Subject: Removable drive bay for our tower computers

Hello,

We build computers for film editors and records offices. Their staff carry hard drives between machines and lock them away at night. Today they open the case and pull cables. We want a removable bay: a frame that stays in a 5.25-inch half-height slot, and a carrier for one 3.5-inch SATA drive that slides out at the front. We need 20,000 a year.

The slot takes a body 146.05 mm wide and 41.3 mm high at most. It has M3 screws 47.4 and 126.6 mm behind the front panel's back: at the sides 10 and 21.8 mm above the base, and underneath 139.7 mm apart. The front may be 149 mm wide. Total depth is 230 mm at most, and mass without the drive 1.5 kg. Drives measure up to 101.6 x 147 x 26.1 mm, with either standard pattern of 6-32 bottom holes. The computer supplies 5 V, 12 V and data through ordinary SATA connectors.

A swap must need no tools and no more than 20 N at the hand, and the bay must last 20,000 swaps. A drive pulled out while running must not burn its contacts. The bay needs a key, and when locked must resist a 30 N tug. Users must see power and activity from the front, switch the drive off there, and be warned if cooling fails.

With an 8 W drive, air may warm by 15 K. Plastics must be UL 94 V-0, and the computer must still pass its radio-interference test.

We aim at a factory cost of 35 euros, tooling apart. Our group has moulding, machining, casting, laser cutting, press and brake work, wire forming, plating, painting and board assembly, and buys catalogue parts freely.

Regards,
Purchasing, workstation division

---

**What the slot and the drive leave over**

The drive takes 101.6 of 146 mm in width, 26.1 of 41.3 mm in height and 147 of 230 mm in depth. All else goes into what remains. The load cases are:
- Docking: I allow 60 N for a 22-way connector, in and out.
- Locked: 30 N at the handle's free end.
- Heat: 8 W at 15 K needs 8 / (1.2 × 15) = 0.44 l/s of air.

**Decisions**

1. *A closed carrier with its own docking connector.* A bare drive on rails would be cheaper, but its SATA plug is made for some hundreds of matings, not 20,000. So the drive stays plugged into a carrier board, and a blind-mate pair bought for 25,000 cycles does the daily work.

2. *Boards upright, fan beside them.* The carrier's rear wall ends 191.3 mm behind the face and the main board begins at 195.4 mm. Laid flat, that 34 mm board would reach 229.4 mm, and the 1 mm rear panel would pass the 230 mm limit. Upright, the body ends at 205 mm. The fan is 30 mm square; a 40 mm one doesn't fit the 39.1 mm between 1 mm sheets.

3. *Carrier 110.2 x 28.1 mm.* The height is 1 mm floor, 26.1 mm drive, 0.4 mm gap and 0.6 mm cover. The width leaves 2.7 to 3.3 mm for air on each side of the drive. The bezel keeps a 16.2 mm stile at each side: lock on the left; lamps, button and alarm switch on the right.

4. *Galvanised sheet, 1 mm.* Steel screens the drive. Painted steel would add a finishing step to each piece and insulate the joints that must earth; coil that comes galvanised avoids both, which serves the 35 euros. The sheet weighs about 1 kg in all, so 1.5 mm would add 0.5 kg and break the mass limit.

5. *A long lever across the front.* A plain pull handle would ask for the full 60 N. This handle pivots 47 mm right of centre and is pressed about 90 mm from the pivot. Its teeth work on the right rail at 8.9 mm. The ratio is 10:1, so the hand gives about 6 N plus friction and spring forces.

6. *Heel and claw on one bar.* The right rail has a bar 3 mm deep. The heel pushes on its front edge and moves the carrier out 5.5 mm, 1 mm more than the connector's 4.5 mm engagement. The claw pulls on its rear edge. The heel's flank is an involute, so it stays on the middle of the edge. The claw is 11 mm high and can't pass the heel's 7 mm notch, so it hooks only behind the bar.

7. *Guide coarsely, then finely.* The bezel lets the carrier through with 2.5 mm a side; flared rail ends lead it to 0.3 mm. Overhead it has 0.6 mm. Two tapered 4 mm pins in 4.6 mm holes bring that to 0.3 mm, inside the connector's 0.5 mm float. Their full diameter enters 7.7 mm before home, 3.2 mm ahead of the connector. Their hexagons end the travel over the standoffs, so a blow doesn't bend the board.

8. *Push-push latch with room to release.* Pressing the handle 1 degree inward frees it. That draws the carrier in by 8.9 × 0.0175 = 0.16 mm, so it rests 0.3 mm off its stop. The fan's foam gasket, squeezed from 4 to 2.7 mm, holds it against the claw and ducts the air.

9. *Lock the lever, not the carrier.* A pawl swings in front of a hook on the handle's free end. With the lever shut, the claw holds the carrier. The lock's axis is only 6.3 mm from the chassis wall. A hexagon nut 12 mm across flats has corners at 6.9 mm, and one of them could foul the wall before the nut is tight; a round slotted nut of 6 mm radius clears.

10. *Cut the power before the contacts part.* The sense contact wipes 1.5 mm, the supply contacts 3 mm. At 1 m/s that gives 1.5 ms to shut off both supplies, which needs only microseconds.

**How each family is made**

- *Chassis, rails, lid, rear panel, cover:* progressive dies. At 40 strokes a minute, a year's chassis take little over eight hours. Dies ask for an inside radius of one thickness, reliefs at bend ends and threads in drawn collars. The chassis's four bottom holes lie at the bends and are drilled and tapped afterwards.
- *Tray:* progressive die, then the brake closes the side walls over the end walls' tenons.
- *Pawl:* stamped from DC01, tumbled and zinc plated.
- *Earthing springs:* hard 301 stainless, 0.3 mm, staked to the rails and wiping the carrier.
- *Bezel, front panel, button:* moulded in PC-ABS V0, with draft and cored bosses.
- *Handle:* zinc die casting, because the gasket loads the claw all the time and plastic would creep. Three slides form teeth, striker and hook; the pivot hole is drilled, as in the front panel.
- *Guide pins, pivot pin:* cold headed from 304 wire.
- *Handle spring:* coiled from stainless wire.
- *Gasket:* die-cut self-adhesive foam.
- *Boards:* FR4.

**Bought**

Tubular cam lock and ring nut, push-push latch, 30 x 10 mm fan, docking pair, SATA connectors, lamps, switches, sounder, cables, standoffs, screws.

**Order of assembly**

1. Fit lock, nut, pawl, button and front board to the bezel.
2. Press standoffs into the rear panel; fit main board, guide pins, fan and gasket.
3. Stake the earthing springs to the rails.
4. Join right rail, lid and left rail; add rear panel and bezel; plug in the cables; bring the chassis up from below and screw it on.
5. Press standoffs into the tray, fit carrier board and front panel, snap in the latch, and put in handle and spring on a slave pin that the pivot pin pushes out. Add the cover.
6. Slide the carrier in with its handle open; close, lock and test. The user fits the drive.

**Check against the brief**

- *Slot:* front met, at 147.6 mm. M3 holes met: 47.4 and 126.6 mm behind the bezel, 10 and 21.8 mm up the sides, and 139.7 mm apart underneath. Height isn't shown: 41.1 mm leaves 0.2 mm for bends and screw clearances, and the tolerances from base to lid must be added up. Body width is drawn at 145.5 mm and still to be proved: bent sheet of this size usually keeps within 0.5 mm, so the widest body is 145.5 + 0.5 = 146.0 mm. Drawn at 146.0 mm, it would have only 0.05 mm to vary in. Trial pieces must show that the joined body keeps to this. The narrowest body brings each wall in by 0.25 mm, and leaves 0.05 of the 0.3 mm beside the lock's nut and beside the front board. Side screw heads sit 0.2 mm below the surface. The bottom holes have only two threads, so 0.5 Nm is their limit.
- *Depth:* met; 206.2 mm over the button.
- *Mass:* met; 1.3 kg.
- *Drive:* met; six holes serve both patterns, with 0.4 mm over the tallest drive.
- *SATA supply and data:* plug met, one 7 + 15 at the rear; data speed through the docking pair to be tested.
- *No tools, 20 N:* no tools, met. Force is about 6 N plus friction and spring forces, to be tested.
- *20,000 swaps:* to be tested. The docking pair is bought for 25,000; latch, claw, handle spring and earthing springs are unproven. As a supported beam the rail's bar sees 60 × 13 / 4 / 1.5 = 130 MPa. I estimate up to 230 MPa locally, which is high for the plain steel of the other sheets. So the right rail is of S350GD, with a yield point of at least 350 MPa; its bends, drawn collars and the pegs staked over the earthing spring need a trial in that harder coil.
- *Pulled while running:* to be tested; the contact lengths allow it, but the circuit that must cut both supplies is part of the controller and has to be designed first.
- *Lock, 30 N:* to be tested, for the plastic round the lock. The pawl itself sees about 53 MPa, 30 × 7.1 / 4. It keeps off hands, not tools.
- *Lamps, switch-off, warning:* lamps and switch-off to be tested with the main board's controller, which is still to be designed; warning not met. There are two lamps, a button, a sounder at the rear and an alarm switch behind a pinhole. The sounder reports a stopped fan, not a blocked vent. A temperature sensor on the carrier board must set it off too; whether the docking pair has contacts to spare is to be worked out.
- *15 K:* not met by estimate, and to be tested. I estimate 0.6 l/s through the carrier, so 8 / (1.2 × 0.6) = 11 K. Only about 0.38 l/s passes along the drive; if that took all the heat, the rise would be 18 K, over the limit. The carrier's leaks must be sealed until 0.44 l/s passes along the drive; if the fan can't manage that, it must be a stronger one.
- *V-0:* not yet shown for the mouldings: the grade's V-0 listing must reach down to their thin walls, such as the button's 1 mm stem. Foam and bought parts to be confirmed.
- *Radio interference:* to be tested in the computer.
- *35 euros:* not costed; pieces, bought parts and assembly must be priced and added up before release. Galvanised coil, progressive dies and catalogue lock, latch and fan serve it.

The model that follows doesn't have the sealed air path, the controller or the temperature sensor. All three hold up its release.

design.py (build123d, millimetres) builds the pieces and their assembly, and ends with product, the parts list, where each made piece names the folder of its shop programs. Its other words: bodies: what moves as one, the first standing still; joins: how the copies of a body hold; joints: a tree, each at 0 in the pose drawn; after: joints that move first; holds_by: the pair that keeps a setting, or hand, or load; flexible: thin and springy; stops: copies that meet at the end of a range; followers: pushed along until they touch; springs: their two ends; cables: drawn only; order: each copy with the way it comes from, and how far; show: about six seconds of the product at work; stands: false if it is held, hung or bolted down; mounted: what a wall, door or bench holds; comes_out: pulls right out; prop: only held or worked on; hosted: borne by the machine named in part_of; pushed: stays until it is moved on; bends: pressed aside as the other moves; part_of: the larger machine; yearly: how many are made in a year; spec: the ratings, loads, sizes and flows of such a product; aside: pushed off its place meanwhile; tools: tool points with their payload. Part 1 of 2:

FILE: design.py
"""Removable drive bay: a 5.25-inch half-height frame with a latching carrier for one 3.5-inch SATA drive."""
from math import cos, radians, sin, tan

from build123d import *

# The large pieces have their origin in the middle of the bezel's face: x to the right, y to the rear, z up.

# Frame
WIDTH, HEIGHT, DEPTH = 145.5, 41.1, 205  # bent sheet may come out 0.5 wider
SIDE, TOP = WIDTH / 2, HEIGHT / 2
SHEET, BEND = 1, 1  # thickness and inside radius
CORNER = SHEET + BEND
WALL_TOP = TOP - SHEET
BEZEL_W, BEZEL_D = 147.6, 5
BAY_Y = [BEZEL_D + 47.4 + step for step in (0, 79.2)]  # SFF-8551 mounting holes, M3, from the bezel's back
BAY_Z = (10 - TOP, 21.8 - TOP)
BAY_X = 139.7 / 2
NOTCH_L, NOTCH_H, TAB_L, TAB_H = 10.5, 4.8, 6.5, 2.2
SIDE_SCREW_Y, SIDE_SCREW_Z = (40, 181), 8
DIMPLE_D, DIMPLE_H = 6.2, 0.8
SEAM_Y, SEAM = 195, 0.3  # where lid and rails meet the rear panel
RAIL_X, RAIL_Y = 55.4, 22.5  # face of the guide wall, and where its upper bend begins
RAIL_OUT = SIDE - SHEET - DIMPLE_H
STRIP_X, RELIEF = 57, 1.2
FLANGE_Z, FLANGE_FRONT_Z = 4, 14  # lower edge of a rail's outer flange
RUNNER_X = 50.5
LEAD_IN, LEFT_FLARE, RIGHT_FLARE = 25, (6.4, (-11, 13)), (5.3, (-9.4, 9.4))  # degrees; length and height of the guide walls' flared ends
EAR_Z, EAR_SCREW_X, EAR_SCREW_Z = (-10.5, 17), 65, (-2.5, 12)
LIP_Y, LIP_RAMP = (14, 186), 6  # the lid's lips
LID_TIP_Z, LID_EAR_Y, LID_EAR_Z, LID_SCREW = (15.85, 18), (193.8, 201.5), 8.5, (198.2, 12)
REAR_FOOT = 8

# Threads and seats in sheet
M3, CLEAR, SINK_HOLE, SINK_D, COLLAR_H = 3, 3.2, 3.4, 4.8, 1
WAFER_D, WAFER_H = 5.5, 0.6
STANDOFF_D, STANDOFF_L = 4.2, 8

# Bezel
FACE, SKIRT = 2, 1.5  # walls
OPENING_W, OPENING_H = 115.2, 28.6
STILE_X = SIDE - 7.3  # keeps the lock's nut 0.3 off the chassis
LUG_SCREW_Y = 16
LUG_W, LUG_H, LUG_PILOT, LOWER_LUG_X = 6, 5.1, 2, 40
LAMP_X, LAMP_Z, LAMP_D, LAMP_Y = 64.5, (11.3, 2.2), 3, 4.7
PINHOLE_Z, PINHOLE_D = -4.8, 2
BUTTON_Z, BUTTON_D, BUTTON_PROUD = -11.6, 4.6, 1.2
BUTTON_GAP, SWITCH_TRAVEL = 0.3, 0.25  # the gap keeps the switch free at any tolerance
BUTTON_TRAVEL = BUTTON_GAP + SWITCH_TRAVEL
DRAFT = 1

# Lock
LOCK_FACE_D, LOCK_FACE_H, LOCK_SINK, KEYWAY_D, POST_D, KEY_NOTCH = 13.2, 0.4, 0.4, 7, 5, 1.2
LOCK_D, LOCK_FLATS, LOCK_L, LOCK_TURN = 10, 8.8, 11, 90
SPINDLE_D, SPINDLE_FLATS, WASHER_D, NUT_D, NUT_H = 6, 4.5, 7, 12, 3
PAWL_Y, PAWL_T, PAWL_REACH, PAWL_W, PAWL_HUB = 12, 2, 14, 6, 11

# Carrier
CARRIER_W, CARRIER_H, CARRIER_L, PLAY = 110.2, 28.1, 191.3, 0.3  # 0.4 free over the highest drive
HEADROOM = 0.6  # under the lid's lips
TRAY_X, TRAY_Z = CARRIER_W / 2, CARRIER_H / 2
FLOOR_Z = SHEET - TRAY_Z
COVER_T, COVER_Y, COVER_Z, COVER_SCREW = 0.6, 24.5, 4.4, (38, 8.5)
TENON_Z, TENON_WEB = (7.5, 11.5), 1.6  # the end walls' tenons in the side walls
TONGUE_Z = (COVER_Z, TENON_Z[0] - 0.1)  # the cover's rear tongues
PANEL_W, PANEL_H, LEDGE_GAP, PANEL_DRAFT = 114, 27.5, 20.6, 0.5
PANEL_D, BACK_Y, PANEL_SCREW_X, END_WALL_Y, SHOULDER_Y = 22, 20, 32, 4, 8
VENT, VENT_PITCH, FRONT_VENTS, REAR_VENTS, REAR_VENT_Z = 4.3, 5.5, (10, 3), (5, 4), 1

# Handle
HANDLE_X, HANDLE_H, WAIST_H, WAIST_X, FLARE_X = (-55, 56), 19.6, 15.4, 27.5, 40
GRIP_X, GRIP_PITCH, GRIP_L, GRIP_W, GRIP_H = -42.7, 2.5, (6, 9.5, 6), 0.9, 0.3
HANDLE_D, HANDLE_WALL = 7.2, 1.8
PIVOT_X, PIVOT_Y, PIN_D, PIN_L, PIN_TOP = 47, 4.5, 3, 27, 13.6
PIN_SHANK, PIN_KNURL, KNURL_L, PIN_HEAD = 2.95, 3.1, 3, 4.6  # the knurl bites in the panel, the handle runs free
PIN_SINK = PIN_HEAD + PANEL_H - 2 * PIN_TOP
PAD_W, PAD_Y, PAD_H = 4, 2, 0.25  # the handle's thrust pad
OPEN, PRESS, EJECT = 50, -1, 5.5  # swing of the handle, and how far it pushes the carrier out
BAR_Y, CATCH_END, CATCH_TOP = (9, 12), 21, 16  # the right rail's catch
HUB_T, HEEL_T, CLAW_T, HEEL_SLOT_H, CLAW_SLOT_H = 3.6, 5.4, 11, 7, 13
HEEL_FRONT, TOOTH_ROOT, CLAW_WEB, CLAW_REACH, CLAW_R = -1.9, 7, 4.5, 15, 0.8  # from the pivot
HEEL_R = RAIL_X + SHEET / 2 - PIVOT_X  # base circle of the heel's involute
CLAW_Y, THROAT_Y, THROAT_R, THROAT_ANGLE = 6.7, 4, 9, 18  # the claw's nose, and the hollow flank that lies on the bar
END_PLAY = 0.3  # the gasket holds the carrier against the claw, so far off its stop: the latch's release stroke
CLAW_BACK, STOP_X, STOP_Y = ((TOOTH_ROOT, 10.7), (-4, 3)), 40.2, 13.5  # the face that meets the panel's stop rib
HASP_X, HASP_Z, HASP_ARM_Z, HASP_T = (-54.3, -51.7), (-3, 9), 4.2, 2.5  # the hook behind the lock's pawl
HASP_Y = PAWL_Y + PAWL_T + END_PLAY + 0.5
STRIKER_X, STRIKER_W, STRIKER_H, BARB, BARB_Y, STRIKER_END = GRIP_X, 2, 4, 1.1, 11.5, 13.5
LATCH_W, LATCH_H, LATCH_Y, HOOK_X, HOOK_Y, HOOK_SWING = 11, 7, (9.3, 24.3), -3.5, 16.5, 20
LATCH_X = STRIKER_X - 2

# Springs
WIRE, COIL_R, COIL_PITCH, COILS, COIL_Z, SHORT_LEG, LEG_ANGLE, WIND_UP = 0.8, 2.2, 0.82, 6, 2.25, 9, 35, 85
COIL_SWEEP = 360 * COILS + 180 - LEG_ANGLE
COIL_H = COIL_PITCH * COIL_SWEEP / 360
LONG_LEG = (BACK_Y - PIVOT_Y - (COIL_R + WIRE / 2) * cos(radians(LEG_ANGLE))) / sin(radians(LEG_ANGLE))
LEAF_T, LEAF_W, LEAF_FOOT, LEAF_ARM, LEAF_TIP, LEAF_BEND, LEAF_Y, LEAF_Z = 0.3, 6, 4, 16, 3, 1.5, 42, -7.5
LEAF_FREE = 5  # degrees further than it sits
PEG_D, PEG_BORE, PEG_H, PEG_PITCH, STAKE_D = 3.5, 2.5, 1, 6, 4.4  # hollow pegs drawn from the rail, and staked over the leaf

# Drive (SFF-8301; its SATA plug lies to SFF-8323, and screws enter it 3.56 at most)
DRIVE_W, DRIVE_L, DRIVE_H, DRIVE_END = 101.6, 147, 26.1, 178.1
DRIVE_SCREW_X, DRIVE_SCREW_Y = 95.25 / 2, [DRIVE_END - 41.28 - step for step in (0, 76.2, 44.45)]
DRIVE_SIDE_Y, DRIVE_SIDE_Z = [DRIVE_END - 28.5 - step for step in (0, 41.6, 101.6)], FLOOR_Z + 6.35
UNC6, DRIVE_SINK = 3.5, (6.8, 5.1, 100)  # head, hole and cone for a 6-32 flat head (ASME B18.6.3, 100 degrees)
LOCATOR_Y, LOCATOR_Z, LOCATOR_D, LOCATOR_H = 168, -2, 3.5, TRAY_X - SHEET - DRIVE_W / 2 - PLAY
SATA_X, SATA_Z, SATA_L, SATA_H, SATA_ENGAGE, SOCKET_H = 20.68, FLOOR_Z + 3.5, 44, 5.4, 5, 8.15
SATA_BLADES, BLADE_T = ((-12.1, 10.4), (7, 20.6)), 1.2  # middle and width of the data and the power blade

# Boards, docking and fan
PCB = 1.6
FRONT_BOARD_X, FRONT_BOARD_Z, FRONT_BOARD_Y = (61.7, 71.45), (-15.2, 13.6), 7
FRONT_SCREW_X, FRONT_SCREW_Z, FRONT_HOLE = 69, (-8, 6.7), 2.4
SWITCH_H, SWITCH_BODY, PLUNGER_D, LEAD_PITCH = 2.5, 1.9, 2.4, 2.54
MAIN_X, MAIN_Z, MAIN_Y = (-14, 53), (-16.5, 17.5), DEPTH - STANDOFF_L
POST_X, GUIDE_Z, UPPER_POST_Z = (-9.5, 49), -7, 11
DOCK_X, DOCK_Z, DOCK_L, DOCK_H, DOCK_ENGAGE = 20, 7.5, 38, 5.6, 4.5
NOSE_L, NOSE_H, DOCK_FLOAT = 34, 2.6, 0.5
FRONT_PLUG, CABLE_PLUG_Z = (69.3, -0.7), 2
HOST_Z, JUMPER, SOUNDER = -11, (-1, 13.3), (-1.5, 0.3)
SOUNDER_D, SOUNDER_H = 9, 5.5
CARD_X, CARD_Z, CARD_Y = (-9, 49), (-12.3, 12.6), CARRIER_L - STANDOFF_L
CARD_SCREWS = [(DOCK_X - 25, DOCK_Z), (DOCK_X + 25, DOCK_Z), (18, -3)]  # one at each end of the docking socket, one by the drive's
GUIDE_D, GUIDE_L, GUIDE_TAPER, GUIDE_TIP, GUIDE_HEX, GUIDE_THREAD = 4, 11, 3, 1.6, 6, 7
DOCK_GAP = MAIN_Y - PCB - CARRIER_L
GUIDE_STOP = DOCK_GAP - END_PLAY
FAN, FAN_D, FAN_HOLES, FAN_HOLE, FAN_BORE, FAN_HUB, FAN_X = 30, 10, 24, 3.2, 28.4, 15, -35
FAN_SINK, GRILLE_D, GRILLE_HOLES, GRILLE_WEB = (5.3, 3.9), 26.4, 12, 1.2
GASKET_D, GASKET_T = 37, 4  # squeezed to 2.7

SIDES = (-1, 1)
UP, DOWN, REAR, FRONT = (0, 0, 1), (0, 0, -1), (0, 1, 0), (0, -1, 0)
ON_BASE = (Align.CENTER, Align.CENTER, Align.MIN)
UNDER = (Align.CENTER, Align.CENTER, Align.MAX)
CUT = Mode.SUBTRACT


def across(y):
    """Sketch plane (x, z) at depth y; it faces the front."""
    return Plane.XZ.offset(-y)


def seat(x, y, z, way):
    """A place on a face, with its z axis pointing that way."""
    return Plane((x, y, z), z_dir=way).location


# Screw seats: on the face that takes the head
SIDE_SCREWS = {s: [seat(s * (SIDE - DIMPLE_H), y, SIDE_SCREW_Z, (s, 0, 0)) for y in SIDE_SCREW_Y] for s in SIDES}
TOP_SCREWS = {s: [Location((s * STILE_X, LUG_SCREW_Y, TOP))] for s in SIDES}
BOTTOM_SCREWS = [Location((s * LOWER_LUG_X, LUG_SCREW_Y, -TOP), (0, 180, 0)) for s in SIDES]
LID_SCREWS = [seat(s * (RAIL_X + SHEET), *LID_SCREW, (s, 0, 0)) for s in SIDES]
REAR_SCREWS = {s: [seat(s * EAR_SCREW_X, DEPTH, z, REAR) for z in EAR_SCREW_Z] for s in SIDES}
FAN_SCREWS = [seat(FAN_X + s * FAN_HOLES / 2, DEPTH, s * FAN_HOLES / 2, REAR) for s in SIDES]
LEAF_SEATS = {s: Plane((s * (RAIL_X + SHEET + LEAF_T), LEAF_Y, LEAF_Z), x_dir=REAR, z_dir=(-s, 0, 0)).location for s in SIDES}
COVER_SCREWS = [seat(s * TRAY_X, *COVER_SCREW, (s, 0, 0)) for s in SIDES]
PANEL_SCREWS = [seat(s * PANEL_SCREW_X, BACK_Y, 0, FRONT) for s in SIDES]
DRIVE_SEATS = [seat(s * DRIVE_SCREW_X, y, -TRAY_Z, DOWN) for y in DRIVE_SCREW_Y for s in SIDES]
DRIVE_SCREWS = DRIVE_SEATS[:4]  # a drive has the second pair of holes or the third
FRONT_SCREWS = [seat(FRONT_SCREW_X, FRONT_BOARD_Y + PCB, z, REAR) for z in FRONT_SCREW_Z]
MAIN_POSTS = [seat(x, DEPTH, z, FRONT) for z in (GUIDE_Z, UPPER_POST_Z) for x in POST_X]
CARD_POSTS = [seat(x, CARRIER_L, z, FRONT) for x, z in CARD_SCREWS]


def behind(seats, depth):
    """The places that lie so deep under these seats, pointing away from the screw's head."""
    return [place * Pos(Z=-depth) * Rot(X=180) for place in seats]


# Tapped collars and other forms: on the face that they rise from
CHASSIS_TAPS = [seat(s * (SIDE - SHEET), y, z, (-s, 0, 0)) for s in SIDES for y in BAY_Y for z in BAY_Z]
BOTTOM_TAPS = [seat(s * BAY_X, y, -TOP, DOWN) for s in SIDES for y in BAY_Y]  # too near the bend for a collar, and tapped after bending
RAIL_TAPS = {s: behind(SIDE_SCREWS[s] + REAR_SCREWS[s], 2 * SHEET) for s in SIDES}
LID_TAPS, LID_COLLAR_H = [place * Pos(Z=-SHEET) for place in LID_SCREWS], 0.9  # they also locate the lid in the rails
TRAY_TAPS = behind(PANEL_SCREWS, PANEL_D + SHEET - BACK_Y)
COVER_TAPS, COVER_COLLAR_H = behind(COVER_SCREWS, SHEET + COVER_T), 0.8
DIMPLES = behind(SIDE_SCREWS[-1] + SIDE_SCREWS[1], SHEET - DIMPLE_H)
PEGS = {s: behind([LEAF_SEATS[s] * Pos(X=x) for x in (-PEG_PITCH, 0)], -LEAF_T) for s in SIDES}
LOCATORS = [seat(s * (TRAY_X - SHEET), LOCATOR_Y, LOCATOR_Z, (-s, 0, 0)) for s in SIDES]


def span(u, v, r=0, mode=Mode.ADD):
    """A rectangle from u[0] to u[1] and from v[0] to v[1], with corner radius r."""
    with Locations((sum(u) / 2, sum(v) / 2)):
        size = abs(u[1] - u[0]), abs(v[1] - v[0])
        RectangleRounded(*size, r, mode=mode) if r else Rectangle(*size, mode=mode)


def about(middle, length):
    return middle - length / 2, middle + length / 2


def folded(points, thickness=SHEET, radius=BEND):
    """The section of a bent sheet, from the corners of its middle line."""
    points = [Vector(p) for p in points]
    with BuildSketch() as section:
        with BuildLine():
            start = points[0]
            for before, corner, after in zip(points, points[1:], points[2:]):
                into, out = (corner - before).normalized(), (after - corner).normalized()
                setback = (radius + thickness / 2) * tan(radians(into.get_angle(out) / 2))
                leg = Line(start, corner - into * setback)
                start = TangentArc(leg @ 1, corner + out * setback, tangent=into) @ 1
            Line(start, points[-1])
        trace(line_width=thickness)
    return section.sketch


def double_d(diameter, flats):
    Circle(diameter / 2)
    Rectangle(flats, diameter + 1, mode=Mode.INTERSECT)


def collars(places, thickness=SHEET, height=COLLAR_H):
    """Drawn collars, tapped M3."""
    with Locations(places):
        Cylinder((M3 + thickness) / 2, height, align=ON_BASE)
        Cylinder(M3 / 2, 2 * max(thickness, height), mode=CUT)


def dimples(places, top, height):
    with Locations(places):
        Cone(top / 2 + height, top / 2, height, align=ON_BASE)
        with Locations((0, 0, -SHEET)):
            Cone(top / 2 + height, top / 2, height, align=ON_BASE, mode=CUT)


def head_cone(head, hole, cone, mode=Mode.ADD):
    Cone(hole / 2, head / 2, (head - hole) / 2 / tan(radians(cone / 2)), align=UNDER, mode=mode)


def countersinks(places, head=SINK_D, hole=SINK_HOLE, cone=90):
    with Locations(places):
        head_cone(head, hole, cone, CUT)
        Cylinder(hole / 2, SHEET, align=UNDER, mode=CUT)


def vents(x, z, counts):
    with Locations((x, z)), GridLocations(VENT_PITCH, VENT_PITCH, *counts):
        RectangleRounded(VENT, VENT, 0.5)


# ---------------------------------------------------------------- frame

def make_chassis(drilled=True):
    x, z = SIDE - SHEET / 2, SHEET / 2 - TOP
    with BuildPart() as chassis:
        with BuildSketch(across(BEZEL_D)):
            add(folded([(-x, WALL_TOP), (-x, z), (x, z), (x, WALL_TOP)]))
        extrude(amount=BEZEL_D - DEPTH)
        # notches round the tabs for the bay's bottom screws; the tabs follow the bend
        with BuildSketch(Plane.YZ.offset(x), Plane.YZ.offset(-x)):
            for y in BAY_Y:
                span(about(y, NOTCH_L), (-TOP, NOTCH_H - TOP))
                span(about(y, TAB_L), (-TOP, TAB_H - TOP), mode=CUT)
        extrude(amount=CORNER, both=True, mode=CUT)
        if drilled:
            with Locations(BOTTOM_TAPS):
                Hole(M3 / 2, 2 * SHEET)
        collars(CHASSIS_TAPS)
        dimples(DIMPLES, DIMPLE_D, DIMPLE_H)
        with Locations(DIMPLES):
            Cylinder(CLEAR / 2, 2 * SHEET, mode=CUT)
        countersinks(BOTTOM_SCREWS)
    return chassis.part


def make_rail(s, staked=True):
    """Top strip, guide wall and runner; s is -1 for the left rail and 1 for the right."""
    wall, out, top, runner = s * (RAIL_X + SHEET / 2), s * (RAIL_OUT - SHEET / 2), TOP - SHEET / 2, -TRAY_Z - SHEET / 2
    front, (flare, flare_z) = (BAR_Y[0], RIGHT_FLARE) if s > 0 else (RAIL_Y, LEFT_FLARE)
    with BuildPart() as rail:
        with BuildSketch(across(BEZEL_D)):
            add(folded([(out, FLANGE_Z), (out, top), (wall, top), (wall, runner), (s * RUNNER_X, runner)]))
        extrude(amount=BEZEL_D - SEAM_Y)
        # the strip's flat front end, with room under it for the lock or the front board
        with BuildSketch(Plane.YZ):
            span((0, RAIL_Y), (CATCH_TOP, TOP))
            span((0, front), (-TOP, TOP))
        extrude(amount=s * (RAIL_X + CORNER + SHEET / 2), mode=CUT)
        with BuildSketch(Plane.XY.offset(TOP)):
            span((s * STRIP_X, s * STILE_X), (BEZEL_D, RAIL_Y - RELIEF))
        extrude(amount=-SHEET)
        with BuildSketch(Plane.YZ.offset(out)):
            span((0, RAIL_Y), (0, FLANGE_FRONT_Z))
        extrude(amount=SHEET, both=True, mode=CUT)
        # ear for the rear panel
        ear = DEPTH - 1.5 * SHEET
        with BuildSketch(Plane.XY.offset(EAR_Z[0])):
            add(folded([(wall, SEAM_Y), (wall, ear), (s * RAIL_OUT, ear)]))
        extrude(amount=EAR_Z[1] - EAR_Z[0])
        # the flared end takes up all that the bezel lets through
        with BuildSketch(Plane.XY.offset(flare_z[0])):
            add(folded([(wall, front), (wall, front - 1), (wall + s * flare * tan(radians(LEAD_IN)), front - 1 - flare)]))
        extrude(amount=flare_z[1] - flare_z[0])
        # window for the earth spring, and hole for the lid's collar
        with BuildSketch(Plane.YZ.offset(wall)):
            span((LEAF_Y + LEAF_FOOT - 0.5, LEAF_Y + LEAF_FOOT + LEAF_ARM + LEAF_TIP + 1), about(LEAF_Z, LEAF_W + 1), 0.5)
            with Locations(LID_SCREW):
                Circle((M3 + SHEET + 0.2) / 2)
        extrude(amount=SHEET / 2, both=True, mode=CUT)
        with Locations(PEGS[s]):
            Cylinder(PEG_D / 2, LEAF_T if staked else PEG_H, align=ON_BASE)
            if staked:
                with Locations((0, 0, LEAF_T)):
                    Cylinder(STAKE_D / 2, (PEG_H - LEAF_T) * (PEG_D**2 - PEG_BORE**2) / (STAKE_D**2 - PEG_BORE**2), align=ON_BASE)
            Cylinder(PEG_BORE / 2, 2 * SHEET, mode=CUT)
        if s > 0:  # a bar whose front edge the heel pushes and whose rear edge, slanted by the claw's draft, the claw pulls, and a window for the cable's plug
            half, slant = CLAW_SLOT_H / 2, CLAW_SLOT_H / 2 * tan(radians(DRAFT))
            with BuildSketch(Plane.YZ.offset(RAIL_X)) as windows:
                Polygon((BAR_Y[1] - slant, -half), (CATCH_END, -half), (CATCH_END, half), (BAR_Y[1] + slant, half), align=None)
                fillet(windows.vertices(), 0.8)
                span((0, BAR_Y[0]), about(0, HEEL_SLOT_H))
                span(about(MAIN_Y + 1.3, 5), about(CABLE_PLUG_Z, 9), 1)
            extrude(amount=STILE_X - RAIL_X, mode=CUT)
        collars(RAIL_TAPS[s])
        countersinks(TOP_SCREWS[s])
    return rail.part


def make_left_rail():
    return make_rail(-1)


def make_right_rail():
    return make_rail(1)

def make_lid():
    """Its turned-in lips are the carrier's upper guides. Nothing that holds it lies in the carrier's way."""
    x, top, lip = RAIL_X - SHEET / 2, TOP - SHEET / 2, TRAY_Z + HEADROOM + SHEET / 2
    with BuildPart() as lid:
        with BuildSketch(across(BEZEL_D)):
            add(folded([(-x, LID_TIP_Z[0]), (-x, top), (x, top), (x, LID_TIP_Z[0])]))
        extrude(amount=BEZEL_D - SEAM_Y)
        # lips between bend reliefs, their front ends turned up
        with BuildSketch(Plane.YZ):
            span((LIP_Y[0] - RELIEF, LIP_Y[1] + RELIEF), (0, lip + CORNER))
        extrude(amount=SIDE, both=True, mode=CUT)
        for s in SIDES:
            with BuildSketch(across(LIP_Y[0])):
                add(folded([(s * RUNNER_X, lip), (s * x, lip), (s * x, TOP - CORNER)]))
            extrude(amount=LIP_Y[0] - LIP_Y[1])
            with BuildSketch(Plane.YZ.offset(s * RUNNER_X)):
                add(folded([(LIP_Y[0], lip), (LIP_Y[0] - 1, lip), (LIP_Y[0] - 1 - LIP_RAMP, lip + LIP_RAMP * tan(radians(LEAD_IN)))]))
            extrude(amount=s * (RAIL_X - CORNER - 0.5 - RUNNER_X))
        # tips that sit in the bezel, and ears for the screws behind the carrier
        with BuildSketch(Plane.YZ.offset(x), Plane.YZ.offset(-x)):
            span((FACE + 0.5, BEZEL_D), LID_TIP_Z)
            span(LID_EAR_Y, (LID_EAR_Z, LID_TIP_Z[1]))
        extrude(amount=SHEET / 2, both=True)
        collars(LID_TAPS, height=LID_COLLAR_H)
    return lid.part

def grille_hole():
    """One of a ring that lies over the fan's outlet."""
    half = 180 / GRILLE_HOLES
    with BuildSketch() as hole:
        Trapezoid(GRILLE_D * tan(radians(half)) - GRILLE_WEB / cos(radians(half)), (GRILLE_D - FAN_HUB) / 2, 90 - half, rotation=90)
        fillet(hole.vertices(), 0.5)
    return hole.sketch


def make_rear_panel():
    y, top, foot = DEPTH - SHEET / 2, TOP - SHEET / 2, 1.5 * SHEET - TOP
    with BuildPart() as panel:
        with BuildSketch(Plane.YZ):
            add(folded([(SEAM_Y + SEAM, top), (y, top), (y, foot), (DEPTH - REAR_FOOT, foot)]))
        extrude(amount=RAIL_OUT, both=True)
        # the top flange is slit in line with the rails
        with BuildSketch(across(DEPTH)):
            for s in SIDES:
                span(about(s * RAIL_X, RELIEF), (TOP - CORNER - SHEET, TOP))
        extrude(amount=DEPTH - SEAM_Y, mode=CUT)
        # fan grille, windows for the host plug and the jumpers, holes for the sounder and the standoffs
        with BuildSketch(across(DEPTH)):
            with Locations((FAN_X, 0)), PolarLocations((GRILLE_D + FAN_HUB) / 4, GRILLE_HOLES):
                add(grille_hole())
            with Locations(SOUNDER):
                Circle(1.5)
            span(about(DOCK_X, SATA_L + 3), about(HOST_Z, SATA_H + 2.5), 1)
            span(about(JUMPER[0], 8), about(JUMPER[1], 5.5), 1)
            with Locations([(post.position.X, post.position.Z) for post in MAIN_POSTS]):
                Circle(STANDOFF_D / 2)
        extrude(amount=SHEET, mode=CUT)
        countersinks(REAR_SCREWS[-1] + REAR_SCREWS[1])
        countersinks(FAN_SCREWS, *FAN_SINK)
    return panel.part


def bezel_lug():
    """A cored lug, under its screw's seat."""
    root, edge = FACE - LUG_SCREW_Y, BEZEL_D - LUG_SCREW_Y
    with BuildPart() as lug:
        with BuildSketch(across(root)):
            span(about(0, LUG_W), (-SHEET - LUG_H, -SHEET / 2))
        extrude(amount=root - LUG_W / 2, taper=PANEL_DRAFT)
        with BuildSketch(Plane.XY.offset(-SHEET)):
            span(about(0, 2 * LUG_W), (edge, LUG_W))
        extrude(amount=SHEET, mode=CUT)
        with BuildSketch(Plane.XY.offset(-SHEET)):
            span(about(0, LUG_W - 2 * SKIRT), (edge + 0.2, -LUG_W / 2), 0.5)
        extrude(amount=SKIRT - LUG_H, taper=DRAFT, mode=CUT)
        Hole(LUG_PILOT / 2)
    return lug.part


def make_bezel():
    pocket, lug = BEZEL_D - FACE, bezel_lug()
    with BuildPart() as bezel:
        with BuildSketch(across(BEZEL_D)):
            Rectangle(BEZEL_W, HEIGHT)
        extrude(amount=BEZEL_D, taper=DRAFT)
        fillet(bezel.edges().group_by(Axis.Y)[0] + bezel.edges().group_by(Axis.Y)[1], 0.5)
        # cored out from behind, leaving a seat for the lock's nut
        with BuildSketch(across(BEZEL_D)):
            RectangleRounded(BEZEL_W - 2 * SKIRT, HEIGHT - 2 * SKIRT, 0.5)
            Rectangle(OPENING_W + 2 * SKIRT, OPENING_H + 2 * SKIRT, mode=CUT)
            with Locations((-STILE_X, 0)):
                RegularPolygon(LOCK_D / 2 + 2.1, 8, major_radius=False, rotation=22.5, mode=CUT)
            span((OPENING_W / 2 - SKIRT, STILE_X), about(0, LEDGE_GAP))  # room for the handle's heel and the rail's flared end
            for s in SIDES:  # ribs over the lid's tips
                span(about(s * (RAIL_X - SHEET / 2), SKIRT), (LID_TIP_Z[1] + 0.05, TOP), mode=CUT)
        extrude(amount=pocket, mode=CUT)
        with Locations(TOP_SCREWS[-1] + TOP_SCREWS[1] + BOTTOM_SCREWS):
            add(lug)
        # bosses for the front board
        with BuildSketch(across(FACE)):
            with Locations([(FRONT_SCREW_X, z) for z in FRONT_SCREW_Z]):
                Circle(2.3)
        extrude(amount=FACE - FRONT_BOARD_Y, taper=DRAFT)
        with Locations(behind(FRONT_SCREWS, PCB)):
            Cylinder(1.75 / 2, FRONT_BOARD_Y - SKIRT, align=ON_BASE, mode=CUT)
        with BuildSketch(across(0)):
            RectangleRounded(OPENING_W, OPENING_H, 0.4)
        extrude(amount=-BEZEL_D, taper=-PANEL_DRAFT, mode=CUT)
        fillet(bezel.faces().sort_by(Axis.Y)[0].inner_wires()[0].edges(), 0.4)
        with BuildSketch(across(BEZEL_D - SKIRT)):  # a chamfer leads a lifted carrier out
            span(about(0, OPENING_W - 2 * SKIRT), (0, OPENING_H / 2))
        extrude(amount=-SKIRT, taper=-LEAD_IN, mode=CUT)
        with Locations(seat(-STILE_X, 0, 0, REAR)):
            Cylinder(LOCK_FACE_D / 2 + 0.1, LOCK_SINK, align=ON_BASE, mode=CUT)
        with BuildSketch(across(0)):
            with Locations((-STILE_X, 0)):
                double_d(LOCK_D + 0.1, LOCK_FLATS + 0.1)
        extrude(amount=-BEZEL_D, taper=-PANEL_DRAFT, mode=CUT)
        with BuildSketch(across(0)):
            for z, d in ((LAMP_Z[0], LAMP_D + 0.1), (LAMP_Z[1], LAMP_D + 0.1), (PINHOLE_Z, PINHOLE_D), (BUTTON_Z, BUTTON_D + 0.3)):
                with Locations((LAMP_X, z)):
                    Circle(d / 2)
        extrude(amount=-FACE, mode=CUT)
    return bezel.part


def make_button():
    """Along z, from the bezel's inner face outward."""
    stem = FRONT_BOARD_Y - SWITCH_H - FACE - BUTTON_GAP
    with BuildPart() as button:
        with BuildSketch():
            Circle(BUTTON_D / 2)
        extrude(amount=FACE + BUTTON_PROUD, taper=PANEL_DRAFT)
        fillet(button.edges().sort_by(Axis.Z)[-1], 0.5)
        Cylinder(BUTTON_D / 2 + 0.7, 1, align=UNDER)  # flange and cored stem
        Cylinder(1.8, stem, align=UNDER)
        with BuildSketch(Plane.XY.offset(-stem)):
            Circle(0.8)
        extrude(amount=stem + FACE - 0.3, taper=DRAFT, mode=CUT)
    return button.part


def make_pawl():
    """Hangs down when unlocked; locked, it stands before the handle's hook, or bars an empty bay."""
    with BuildPart() as pawl:
        with BuildSketch() as outline:
            Circle(PAWL_HUB / 2)
            SlotArc(Edge.make_line((0, 0), (0, PAWL_W / 2 - PAWL_REACH)), PAWL_W)
            fillet(outline.vertices().group_by(Axis.Y)[1], 1.5)
            with BuildSketch(mode=CUT):
                double_d(SPINDLE_D + 0.1, SPINDLE_FLATS + 0.1)
        extrude(amount=PAWL_T)
    return pawl.part


def make_guide_pin():
    """Centres the carrier, stops it on its hexagon, and holds the main board."""
    r, end = GUIDE_D / 2, GUIDE_STOP + GUIDE_L
    with BuildPart() as pin:
        with BuildSketch(Plane.XZ):
            Polygon((0, -GUIDE_THREAD), (M3 / 2, -GUIDE_THREAD), (M3 / 2, 0), (r, 0), (r, end - GUIDE_TAPER), (GUIDE_TIP / 2, end), (0, end), align=None)
        revolve(axis=Axis.Z)
        with BuildSketch():
            RegularPolygon(GUIDE_HEX / 2, 6, major_radius=False)
        extrude(amount=GUIDE_STOP)
    return pin.part


def make_earth_spring():
    """Staked on the outside of the rail, it reaches through a window and wipes the carrier's side."""
    low, high = LEAF_T / 2, RAIL_X + SHEET - TRAY_X + LEAF_T / 2
    with BuildPart() as leaf:
        with BuildSketch(Plane.XZ):
            add(folded([(-PEG_PITCH - LEAF_FOOT, low), (LEAF_FOOT, low), (LEAF_FOOT + LEAF_ARM, high), (LEAF_FOOT + LEAF_ARM + LEAF_TIP, high - 0.6)], LEAF_T, LEAF_BEND))
        extrude(amount=LEAF_W / 2, both=True)
        with Locations((-PEG_PITCH, 0), (0, 0)):
            Hole(PEG_D / 2 + 0.05)
    return leaf.part


def make_fan_gasket():
    """Self-adhesive foam on the fan's inlet: it ducts the fan to the carrier, and presses the carrier against its claw."""
    return make_tube(GASKET_D, FAN_BORE, GASKET_T)


# ---------------------------------------------------------------- carrier

def make_tray():
    """An open box, its corners tenoned."""
    x, floor, front, rear = TRAY_X - SHEET / 2, SHEET / 2 - TRAY_Z, PANEL_D + SHEET / 2, CARRIER_L - SHEET / 2
    neck = CORNER + SHEET / 2
    with BuildPart() as tray:
        with BuildSketch(across(PANEL_D + neck)):
            add(folded([(-x, TRAY_Z), (-x, floor), (x, floor), (x, TRAY_Z)]))
        extrude(amount=PANEL_D + 2 * neck - CARRIER_L)
        with BuildSketch(Plane.YZ):
            add(folded([(front, TRAY_Z), (front, floor), (rear, floor), (rear, TRAY_Z)]))
        extrude(amount=TRAY_X - neck, both=True)
        # the walls widen above the corner reliefs; the side walls reach past the end walls, and are slotted for their tenons
        low, nose, tail, chin = neck - TRAY_Z, PANEL_D - TENON_WEB, CARRIER_L + TENON_WEB, TENON_Z[0] - TENON_WEB
        with BuildSketch(Plane.YZ.offset(x), Plane.YZ.offset(-x)):
            Polygon((PANEL_D, low), (CARRIER_L, low), (tail, low + TENON_WEB), (tail, TRAY_Z - 1), (tail - 1, TRAY_Z), (nose, TRAY_Z), (nose, chin), (PANEL_D, chin), align=None)
            for y in (front, rear):
                span(about(y, SHEET + 0.2), (TENON_Z[0] - 0.2, TENON_Z[1] + 0.2), 0.3, CUT)
        extrude(amount=SHEET / 2, both=True)
        with BuildSketch(across(front), across(rear)):
            span(about(0, 2 * x - SHEET - 0.4), (low, TRAY_Z))
            span(about(0, CARRIER_W - 0.2), TENON_Z)
        extrude(amount=SHEET / 2, both=True)
        with BuildSketch(across(PANEL_D)):
            vents(0, 0, FRONT_VENTS)
            span(about(LATCH_X, LATCH_W + 1), about(0, LATCH_H + 2), 1)
        extrude(amount=-SHEET, mode=CUT)
        with BuildSketch(across(CARRIER_L)):
            vents(FAN_X, REAR_VENT_Z, REAR_VENTS)
            span(about(DOCK_X, DOCK_L + 0.5), about(DOCK_Z, DOCK_H + 0.5), 0.5)
            for s in SIDES:  # notches for the cover's tongues
                span((s * (x - SHEET / 2 - COVER_T - 0.3), s * (x - SHEET / 2)), (TONGUE_Z[0] - 0.1, TENON_Z[0]))
            with Locations([(x, GUIDE_Z) for x in POST_X]):
                Circle(GUIDE_D / 2 + PLAY)
            with Locations(CARD_SCREWS):
                Circle(STANDOFF_D / 2)
        extrude(amount=SHEET, mode=CUT)
        dimples(LOCATORS, LOCATOR_D, LOCATOR_H)  # they centre the drive before its socket
        collars(TRAY_TAPS)
        countersinks(COVER_SCREWS)
        countersinks(DRIVE_SEATS, *DRIVE_SINK)
    return tray.part


def make_cover():
    """Fits inside the tray, its tongues in the rear wall."""
    x, top, end = TRAY_X - SHEET - COVER_T / 2, TRAY_Z - COVER_T / 2, CARRIER_L - SHEET - 0.2
    with BuildPart() as cover:
        with BuildSketch(across(COVER_Y)):
            add(folded([(-x, COVER_Z), (-x, top), (x, top), (x, COVER_Z)], COVER_T, COVER_T))
        extrude(amount=COVER_Y - end)
        with BuildSketch(Plane.YZ.offset(x), Plane.YZ.offset(-x)):
            span((end, CARRIER_L), TONGUE_Z)
        extrude(amount=COVER_T / 2, both=True)
        collars(COVER_TAPS, COVER_T, COVER_COLLAR_H)
    return cover.part


def panel_recess():
    """The room between the front panel's ledges, open to the right."""
    with BuildPart() as recess:
        with BuildSketch(across(0)):
            span((HANDLE_X[0] - 0.7, PANEL_W), about(0, LEDGE_GAP))
        extrude(amount=-BACK_Y, taper=PANEL_DRAFT)
        with BuildSketch(across(0)):
            span((-PANEL_W, 0), about(0, LEDGE_GAP))
        extrude(amount=-END_WALL_Y, taper=PANEL_DRAFT)
        # a rib from ledge to ledge, on which the open handle stops
        a, b = (Vector(p).rotate(Axis.Z, OPEN) + Vector(PIVOT_X, PIVOT_Y) for p in CLAW_BACK)
        face = [(a.X + (b.X - a.X) * (y - a.Y) / (b.Y - a.Y), y) for y in (STOP_Y, PANEL_D)]
        with BuildSketch():
            Polygon((STOP_X, STOP_Y), *face, (STOP_X - 0.2, PANEL_D), align=None)
        extrude(amount=TOP, both=True, mode=CUT)
        with BuildSketch(across(PAD_Y)):  # a pad that keeps the handle off the lower ledge
            span(about(PIVOT_X, PAD_W), (-TOP, PAD_H - LEDGE_GAP / 2))
        extrude(amount=PAD_Y - PANEL_D, taper=-PANEL_DRAFT, mode=CUT)
    return recess.part


def make_front_panel(drilled=True):
    with BuildPart() as panel:
        with BuildSketch(across(0)):
            Rectangle(PANEL_W, PANEL_H)
        extrude(amount=-PANEL_D, taper=PANEL_DRAFT)
        add(panel_recess(), mode=CUT)
        # as narrow as the tray behind the bezel, and fitting between its side walls at the back
        for y, width in ((SHOULDER_Y, CARRIER_W), (BACK_Y, CARRIER_W - 2 * SHEET - 0.2)):
            with BuildSketch(across(y)):
                with GridLocations(width + 10, 0, 2, 1):
                    Rectangle(10, HEIGHT)
            extrude(amount=y - PANEL_D, taper=-PANEL_DRAFT, mode=CUT)
        chamfer(panel.edges().group_by(Axis.Y)[0].filter_by(Axis.X), 0.5)
        # air holes, the latch's seat, room for the open claw, and screw holes
        with BuildSketch(across(PANEL_D)):
            vents(0, 0, FRONT_VENTS)
            span(about(LATCH_X, LATCH_W + 0.2), about(0, LATCH_H + 0.2))
            span((PIVOT_X - 0.5, PANEL_W), about(0, CLAW_T + 1))
            with Locations([(s * PANEL_SCREW_X, 0) for s in SIDES]):
                Circle(CLEAR / 2)
        extrude(amount=PANEL_D - BACK_Y, mode=CUT)
        if drilled:
            with Locations((PIVOT_X, PIVOT_Y, PANEL_H / 2)):
                CounterSinkHole(PIN_D / 2, PIN_SINK / 2, PANEL_H, 90)
    return panel.part


def handle_outline(inset=0, right=HANDLE_X[1]):
    """The waisted bar, as seen from the front."""
    left, full, waist = HANDLE_X[0] + inset, HANDLE_H / 2 - inset, WAIST_H / 2 - inset
    upper = [(left, full), (-FLARE_X, full), (-WAIST_X, waist), (WAIST_X, waist), (FLARE_X, full), (right, full)]
    with BuildSketch() as outline:
        Polygon([(x, -z) for x, z in upper] + upper[::-1], align=None)
        fillet([v for v in outline.vertices() if abs(v.X) <= FLARE_X + 0.1], 25)
    return outline.sketch


def tooth_face(width, s):
    """The upper (1) or lower (-1) face of a tooth, drafted toward the rear and the tip."""
    return Plane((0, 1 - PIVOT_Y, s * width / 2), z_dir=(0.012, 0.015, s))


def handle_teeth():
    """Hub, heel and claw, about the pivot. The heel's flank is an involute, and so bears on the middle of the bar's edge at every angle.
    The claw's flank is hollow, and so lies flat on the bar's other edge and pulls along the rail.
    The claw is wider than the notch that passes the heel, and can hook nowhere but behind the bar."""
    base, chin, pull = 1 - PIVOT_Y, CLAW_Y - CLAW_R, BAR_Y[1] + 0.02 - PIVOT_Y - CLAW_T / 2 * tan(radians(DRAFT))
    knee = Vector(HEEL_R + THROAT_R * tan(radians(THROAT_ANGLE / 2)), pull)
    mouth = knee + Vector(THROAT_R, 0).rotate(Axis.Z, -THROAT_ANGLE)
    flank = [Vector(HEEL_R, BAR_Y[0] - PIVOT_Y + EJECT - HEEL_R * radians(OPEN - a)).rotate(Axis.Z, -a) for a in range(4, OPEN + 5, 10)]
    root, tip = flank[0], flank[-1]
    back = Edge.make_line(*CLAW_BACK) @ 0.2
    with BuildSketch() as hub:
        Polygon((-6, base), (TOOTH_ROOT, base), *CLAW_BACK, align=None)
    with BuildSketch() as heel:
        with BuildLine():
            Spline(flank)
            Polyline(root, (TOOTH_ROOT - 1, root.Y + 0.2), (TOOTH_ROOT - 1, HEEL_FRONT - 0.1), (tip.X - (tip.Y - HEEL_FRONT) * tan(radians(OPEN)), HEEL_FRONT), tip)
        make_face()
        fillet(heel.vertices().sort_by(Axis.X)[-1], 0.3)
    with BuildSketch() as claw:
        Polygon((CLAW_WEB, base), (TOOTH_ROOT, base), (TOOTH_ROOT, chin), (CLAW_REACH, chin), (CLAW_REACH, CLAW_Y + CLAW_R), CLAW_BACK[0], back, align=None)
        with Locations((CLAW_REACH, CLAW_Y)):
            Circle(CLAW_R)
    with BuildPart() as teeth:
        for outline, width in ((hub, HUB_T), (heel, HEEL_T), (claw, CLAW_T)):
            with BuildPart():
                extrude(outline.sketch, amount=width / 2, both=True)
                for s in SIDES:
                    split(bisect_by=tooth_face(width, s), keep=Keep.BOTTOM)
        with BuildSketch(Plane.XY.offset(-CLAW_T / 2)) as throat:  # drafted upward
            Polygon((TOOTH_ROOT, THROAT_Y), (mouth.X, THROAT_Y), mouth, knee, (TOOTH_ROOT, pull), align=None)
            fillet(throat.vertices().sort_by_distance((TOOTH_ROOT, pull))[0], 0.5)
            fillet(throat.vertices().sort_by_distance(knee)[0], THROAT_R)
        extrude(amount=CLAW_T, taper=-DRAFT, mode=CUT)
    return teeth.part

def make_handle(drilled=True):
    with BuildPart() as handle:
        with BuildSketch(across(0)):
            add(handle_outline())
        extrude(amount=-HANDLE_D, taper=-DRAFT)
        fillet(handle.edges().group_by(Axis.Y)[0], 0.4)
        with BuildSketch(across(HANDLE_D)):  # hollow behind
            add(handle_outline(HANDLE_WALL - 0.4, PIVOT_X + CLAW_WEB + 1))
        extrude(amount=HANDLE_D - HANDLE_WALL, taper=2 * DRAFT, mode=CUT)
        fillet(handle.edges().filter_by_position(Axis.Y, HANDLE_WALL - 0.01, HANDLE_WALL + 0.01), 0.5)
        with BuildSketch(across(0)):
            for k, length in enumerate(GRIP_L, -1):
                with Locations((GRIP_X + k * GRIP_PITCH, 0)):
                    SlotOverall(length, GRIP_W, rotation=90)
        extrude(amount=GRIP_H, taper=20)
        with BuildSketch():  # its end is bevelled behind, to clear the rail's flare
            Polygon((HANDLE_X[1] + 0.1, HANDLE_WALL), (SIDE, HANDLE_D), (PIVOT_X + TOOTH_ROOT, HANDLE_D), align=None)
        extrude(amount=HANDLE_H, both=True, mode=CUT)
        with Locations((PIVOT_X, PIVOT_Y)):
            add(handle_teeth())
        # striker for the push-push latch
        flank = STRIKER_X - STRIKER_W / 2
        with BuildSketch(across(HANDLE_WALL)):
            span((flank - BARB - 0.3, flank + STRIKER_W + 0.3), about(0, STRIKER_H + 0.4))
        extrude(amount=HANDLE_WALL - STRIKER_END, taper=1.5)
        with BuildSketch():
            Polygon((flank - 2, HANDLE_D), (flank, HANDLE_D + 0.1), (flank, BARB_Y), (flank - 2, BARB_Y + 0.05), align=None)
            Polygon((flank - 2, BARB_Y), (flank + 0.3, STRIKER_END + 0.3), (flank - 2, STRIKER_END + 0.3), align=None)
        extrude(amount=STRIKER_H, both=True, mode=CUT)
        # hook for the lock's pawl
        with BuildSketch(across(HANDLE_WALL)):
            span(HASP_X, HASP_Z)
        extrude(amount=HANDLE_WALL - HASP_Y - HASP_T, taper=DRAFT)
        with BuildSketch(Plane.YZ.offset(HASP_X[0])):
            span((HANDLE_D, HASP_Y), (-HANDLE_H / 2, HASP_ARM_Z), 0.5)
        extrude(amount=HASP_X[1] - HASP_X[0], mode=CUT)
        if drilled:
            with Locations((PIVOT_X, PIVOT_Y)):
                Cylinder(PIN_D / 2, PANEL_H, mode=CUT)
    return handle.part


def make_pivot_pin():
    """It hangs on its countersunk head, and is knurled under it."""
    with BuildPart() as pin:
        Cylinder(PIN_SHANK / 2, PIN_L, align=ON_BASE)
        chamfer(pin.edges().sort_by(Axis.Z)[0], 0.3)
        with Locations((0, 0, PIN_L)):
            Cylinder(PIN_KNURL / 2, KNURL_L, align=UNDER)
            head_cone(PIN_HEAD, PIN_KNURL, 90)
    return pin.part


def make_handle_spring():
    """Round the pivot pin: the short leg lies on the handle, the long one on the front panel."""
    way = Vector(-cos(radians(LEG_ANGLE)), sin(radians(LEG_ANGLE)))
    with BuildPart() as spring:
        with BuildSketch(Plane.XY.offset(-WIRE / 2)):
            Circle(COIL_R + WIRE / 2)
            Circle(COIL_R - WIRE / 2, mode=CUT)
        extrude(amount=COIL_H + WIRE)
        with Locations(seat(0, -COIL_R, 0, (-1, 0, 0))):
            Cylinder(WIRE / 2 - 0.01, SHORT_LEG, align=ON_BASE)
        with Locations(seat(COIL_R * way.Y, -COIL_R * way.X, COIL_H, way)):
            Cylinder(WIRE / 2 - 0.01, LONG_LEG, align=ON_BASE)
    return spring.part


# ---------------------------------------------------------------- boards: parts on top, at z = PCB

def make_front_board():
    """Faces the bezel; its x and y are the product's x and z."""
    with BuildPart() as board:
        with BuildSketch():
            span(FRONT_BOARD_X, FRONT_BOARD_Z, 1)
            with Locations([(FRONT_SCREW_X, z) for z in FRONT_SCREW_Z]):
                Circle(FRONT_HOLE / 2, mode=CUT)
            with Locations([(LAMP_X + s * LEAD_PITCH / 2, z) for z in LAMP_Z for s in SIDES]):
                Circle(0.45, mode=CUT)
        extrude(amount=PCB)
    return board.part


def make_main_board():
    """Faces the rear panel; its x is the product's -x."""
    with BuildPart() as board:
        with BuildSketch():
            span([-x for x in MAIN_X], MAIN_Z, 1)
            with Locations([(-post.position.X, post.position.Z) for post in MAIN_POSTS]):
                Circle(CLEAR / 2, mode=CUT)
        extrude(amount=PCB)
    return board.part


def make_carrier_board():
    """Faces the drive; its x and y are the product's x and z."""
    with BuildPart() as board:
        with BuildSketch() as outline:
            span(CARD_X, CARD_Z)
            for x in POST_X:  # the lower corners are left off for the guide pins
                span(about(x, GUIDE_D + 3), (CARD_Z[0], GUIDE_Z + GUIDE_D), mode=CUT)
            fillet(outline.vertices(), 1)
            with Locations(CARD_SCREWS):
                Circle(CLEAR / 2, mode=CUT)
        extrude(amount=PCB)
    return board.part


# ---------------------------------------------------------------- bought parts

def cross_recess(top, size, depth):
    with BuildSketch(Plane.XY.offset(top), mode=Mode.PRIVATE) as cross:
        Rectangle(size, size / 4)
        Rectangle(size / 4, size)
    extrude(cross.sketch, amount=-depth, mode=CUT)


def make_flat_screw(d, length, head=SINK_D, hole=SINK_HOLE, cone=90):
    """Undercut countersunk head for thin sheet."""
    with BuildPart() as screw:
        head_cone(head, hole, cone)
        Cylinder(d / 2, length, align=UNDER)
        cross_recess(0, 0.55 * head, 0.6)
    return screw.part


def make_head_screw(d, length, head, height):
    """Pan or wafer head."""
    with BuildPart() as screw:
        Cylinder(head / 2, height, align=ON_BASE)
        fillet(screw.edges().sort_by(Axis.Z)[-1], 0.55 * height)
        Cylinder(d / 2, length, align=UNDER)
        cross_recess(height, 0.5 * head, 0.7 * height)
    return screw.part


def make_tube(outside, bore, length):
    with BuildPart() as tube:
        Cylinder(outside / 2, length, align=ON_BASE)
        Hole(bore / 2)
    return tube.part


def make_lock_body():
    """The bezel's face lies on z = 0; the key goes in and comes out at either notch."""
    with BuildPart() as body:
        with Locations((0, 0, LOCK_FACE_H)):
            Cylinder(LOCK_FACE_D / 2, LOCK_FACE_H + LOCK_SINK, align=UNDER)
        fillet(body.edges().sort_by(Axis.Z)[-1], 0.4)
        with BuildSketch():
            double_d(LOCK_D, LOCK_FLATS)
        extrude(amount=-LOCK_L)
        with Locations((0, 0, LOCK_FACE_H)):
            CounterBoreHole(SPINDLE_D / 2 + 0.05, KEYWAY_D / 2, LOCK_FACE_H + LOCK_L - 2)
        with BuildSketch(Plane.XY.offset(LOCK_FACE_H)):
            with PolarLocations(KEYWAY_D / 2, 2, -LOCK_TURN, 2 * LOCK_TURN):
                Rectangle(1.6, KEY_NOTCH)
        extrude(amount=-2, mode=CUT)
    return body.part


def make_lock_plug():
    neck, barrel = SPINDLE_D / 2, KEYWAY_D / 2 - 0.05
    with BuildPart() as plug:
        with BuildSketch(Plane.XZ):
            Polygon((0, LOCK_FACE_H), (0, -PAWL_Y), (4, -PAWL_Y), (4, -LOCK_L - 0.05), (neck, -LOCK_L - 0.05), (neck, 2.05 - LOCK_L),
                    (barrel, 2.05 - LOCK_L), (barrel, -5), (POST_D / 2, -5), (POST_D / 2, LOCK_FACE_H), align=None)
        revolve(axis=Axis.Z)
        with Locations((0, -POST_D / 2, LOCK_FACE_H)):
            Box(KEY_NOTCH, 2.6, 5, align=UNDER, mode=CUT)
        with BuildSketch(Plane.XY.offset(-PAWL_Y)):
            double_d(SPINDLE_D, SPINDLE_FLATS)
        extrude(amount=0.1 - PAWL_T)
        with Locations((0, 0, -PAWL_Y - PAWL_T)):
            Cylinder(M3 / 2, 7, align=ON_BASE, mode=CUT)
    return plug.part


def make_lock_nut():
    """Round, so that it clears the chassis wherever it comes tight."""
    with BuildPart() as nut:
        add(make_tube(NUT_D, LOCK_D, NUT_H))
        with Locations((0, 0, NUT_H)):
            Box(1.5, NUT_D, 0.8, align=UNDER, mode=CUT)
    return nut.part


def make_latch_body():
    """Push-push latch: its heart cam and spring are inside."""
    bottom = STRIKER_END + (STRIKER_X - PIVOT_X) * sin(radians(PRESS))
    with BuildPart() as body:
        with BuildSketch(across(LATCH_Y[0])):
            span(about(LATCH_X, LATCH_W), about(0, LATCH_H))
        extrude(amount=LATCH_Y[0] - LATCH_Y[1])
        with BuildSketch(across(BACK_Y)):
            span(about(LATCH_X, LATCH_W + 2), about(0, LATCH_H + 2))
        extrude(amount=1)
        with BuildSketch(Plane.YZ.offset(LATCH_X)):
            Polygon((PANEL_D, -LATCH_H / 2 - 0.6), (LATCH_Y[1], -LATCH_H / 2), (LATCH_Y[1], LATCH_H / 2), (PANEL_D, LATCH_H / 2 + 0.6), align=None)
        extrude(amount=2, both=True)
        with BuildSketch():
            span((LATCH_X - LATCH_W / 2 + 0.6, STRIKER_X + 2), (LATCH_Y[0], bottom))
            span((LATCH_X - LATCH_W / 2 + 0.6, STRIKER_X + HOOK_X + 1.8), (LATCH_Y[0], HOOK_Y + 1.8))
        extrude(amount=STRIKER_H / 2 + 0.5, both=True, mode=CUT)
        with Locations((STRIKER_X + HOOK_X, HOOK_Y)):
            Hole(0.8)
    return body.part


def make_latch_hook():
    """About its own pivot."""
    nose, catch = -HOOK_X - STRIKER_W / 2 - 0.1, BARB_Y - HOOK_Y
    with BuildPart() as hook:
        with BuildSketch():
            Circle(1.5)
            Polygon((-0.8, 0), (-0.8, catch - 1.8), (1, catch - 1.8), (nose, catch - 0.4), (nose, catch), (0.8, catch), (0.8, 0), align=None)
        extrude(amount=STRIKER_H / 2 + 0.4, both=True)
        Cylinder(0.75, LATCH_H)
    return hook.part


def make_lamp():
    with BuildPart() as lamp:
        Cylinder(LAMP_D / 2, 5.16, align=ON_BASE)
        fillet(lamp.edges().sort_by(Axis.Z)[-1], LAMP_D / 2 - 0.05)
        Cylinder(1.9, 1, align=ON_BASE)
        with GridLocations(LEAD_PITCH, 0, 2, 1):
            Box(0.5, 0.5, 4, align=UNDER)
    return lamp.part


def make_switch_body():
    with BuildPart() as body:
        Box(3.2, 4.2, SWITCH_BODY, align=ON_BASE)
        with Locations((0, 0, 1 - SWITCH_TRAVEL)):
            Cylinder(PLUNGER_D / 2 + 0.05, SWITCH_BODY, align=ON_BASE, mode=CUT)
    return body.part


def make_switch_plunger():
    with BuildPart() as plunger:
        with Locations((0, 0, SWITCH_H)):
            Cylinder(PLUNGER_D / 2, SWITCH_H - 1, align=UNDER)
    return plunger.part


def make_alarm_switch():
    """Worked with a pin through the bezel, and drawn in one piece."""
    with BuildPart() as switch:
        Box(3.2, 4.2, SWITCH_BODY, align=ON_BASE)
        Cylinder(PLUNGER_D / 2, SWITCH_H, align=ON_BASE)
    return switch.part


def make_sounder():
    """Stands on z = 0, its outlet toward the hole in the rear panel."""
    with BuildPart() as sounder:
        Cylinder(SOUNDER_D / 2, SOUNDER_H, align=ON_BASE)
        with Locations((0, 0, SOUNDER_H)):
            Cylinder(0.8, 1, align=UNDER, mode=CUT)
    return sounder.part


def make_fan_frame():
    """Its outlet lies on z = 0."""
    with BuildPart() as frame:
        with BuildSketch():
            RectangleRounded(FAN, FAN, 2.5)
            Circle(FAN_BORE / 2, mode=CUT)
            with GridLocations(FAN_HOLES, FAN_HOLES, 2, 2):
                Circle(FAN_HOLE / 2, mode=CUT)
        extrude(amount=FAN_D)
        with BuildSketch():
            Circle(FAN_HUB / 2)
            with PolarLocations(0, 2, 45, 180):
                Rectangle(FAN_BORE + 1, 1.2)
        extrude(amount=1.5)
        Cylinder(2, FAN_D - 2, align=ON_BASE)
    return frame.part


def make_fan_rotor():
    with BuildPart() as rotor:
        with Locations((0, 0, FAN_D / 2 + 0.6)):
            with PolarLocations(FAN_BORE / 4 + 3, 7):
                Box(6.4, 7.5, 0.6, rotation=(50, 0, 0))
            Cylinder(FAN_HUB / 2, FAN_D - 2.4)
        Cylinder(2.05, FAN_D - 1.95, align=ON_BASE, mode=CUT)
    return rotor.part


def blades(x=0, z=0, hand=1, grow=0, mode=Mode.ADD):
    for offset, width in SATA_BLADES:
        span(about(x + hand * offset, width + grow), about(z, BLADE_T + grow), mode=mode)


def make_drive_socket():
    """SATA 7 + 15 receptacle, standing on z = 0."""
    with BuildPart() as socket:
        Box(SATA_L, SATA_H, SOCKET_H, align=ON_BASE)
        with BuildSketch(Plane.XY.offset(SOCKET_H)):
            blades(grow=0.2)
        extrude(amount=-SATA_ENGAGE, mode=CUT)
    return socket.part


def make_host_plug():
    """SATA 7 + 15 plug, standing on z = 0 and facing the rear."""
    with BuildPart() as plug:
        Box(SATA_L, SATA_H, STANDOFF_L, align=ON_BASE)
        with Locations((0, 0, STANDOFF_L)):
            Box(SATA_L - 3, SATA_H, SATA_ENGAGE, align=UNDER, mode=CUT)
        with BuildSketch(Plane.XY.offset(STANDOFF_L)):
            blades(hand=-1)
        extrude(amount=-SATA_ENGAGE)
    return plug.part
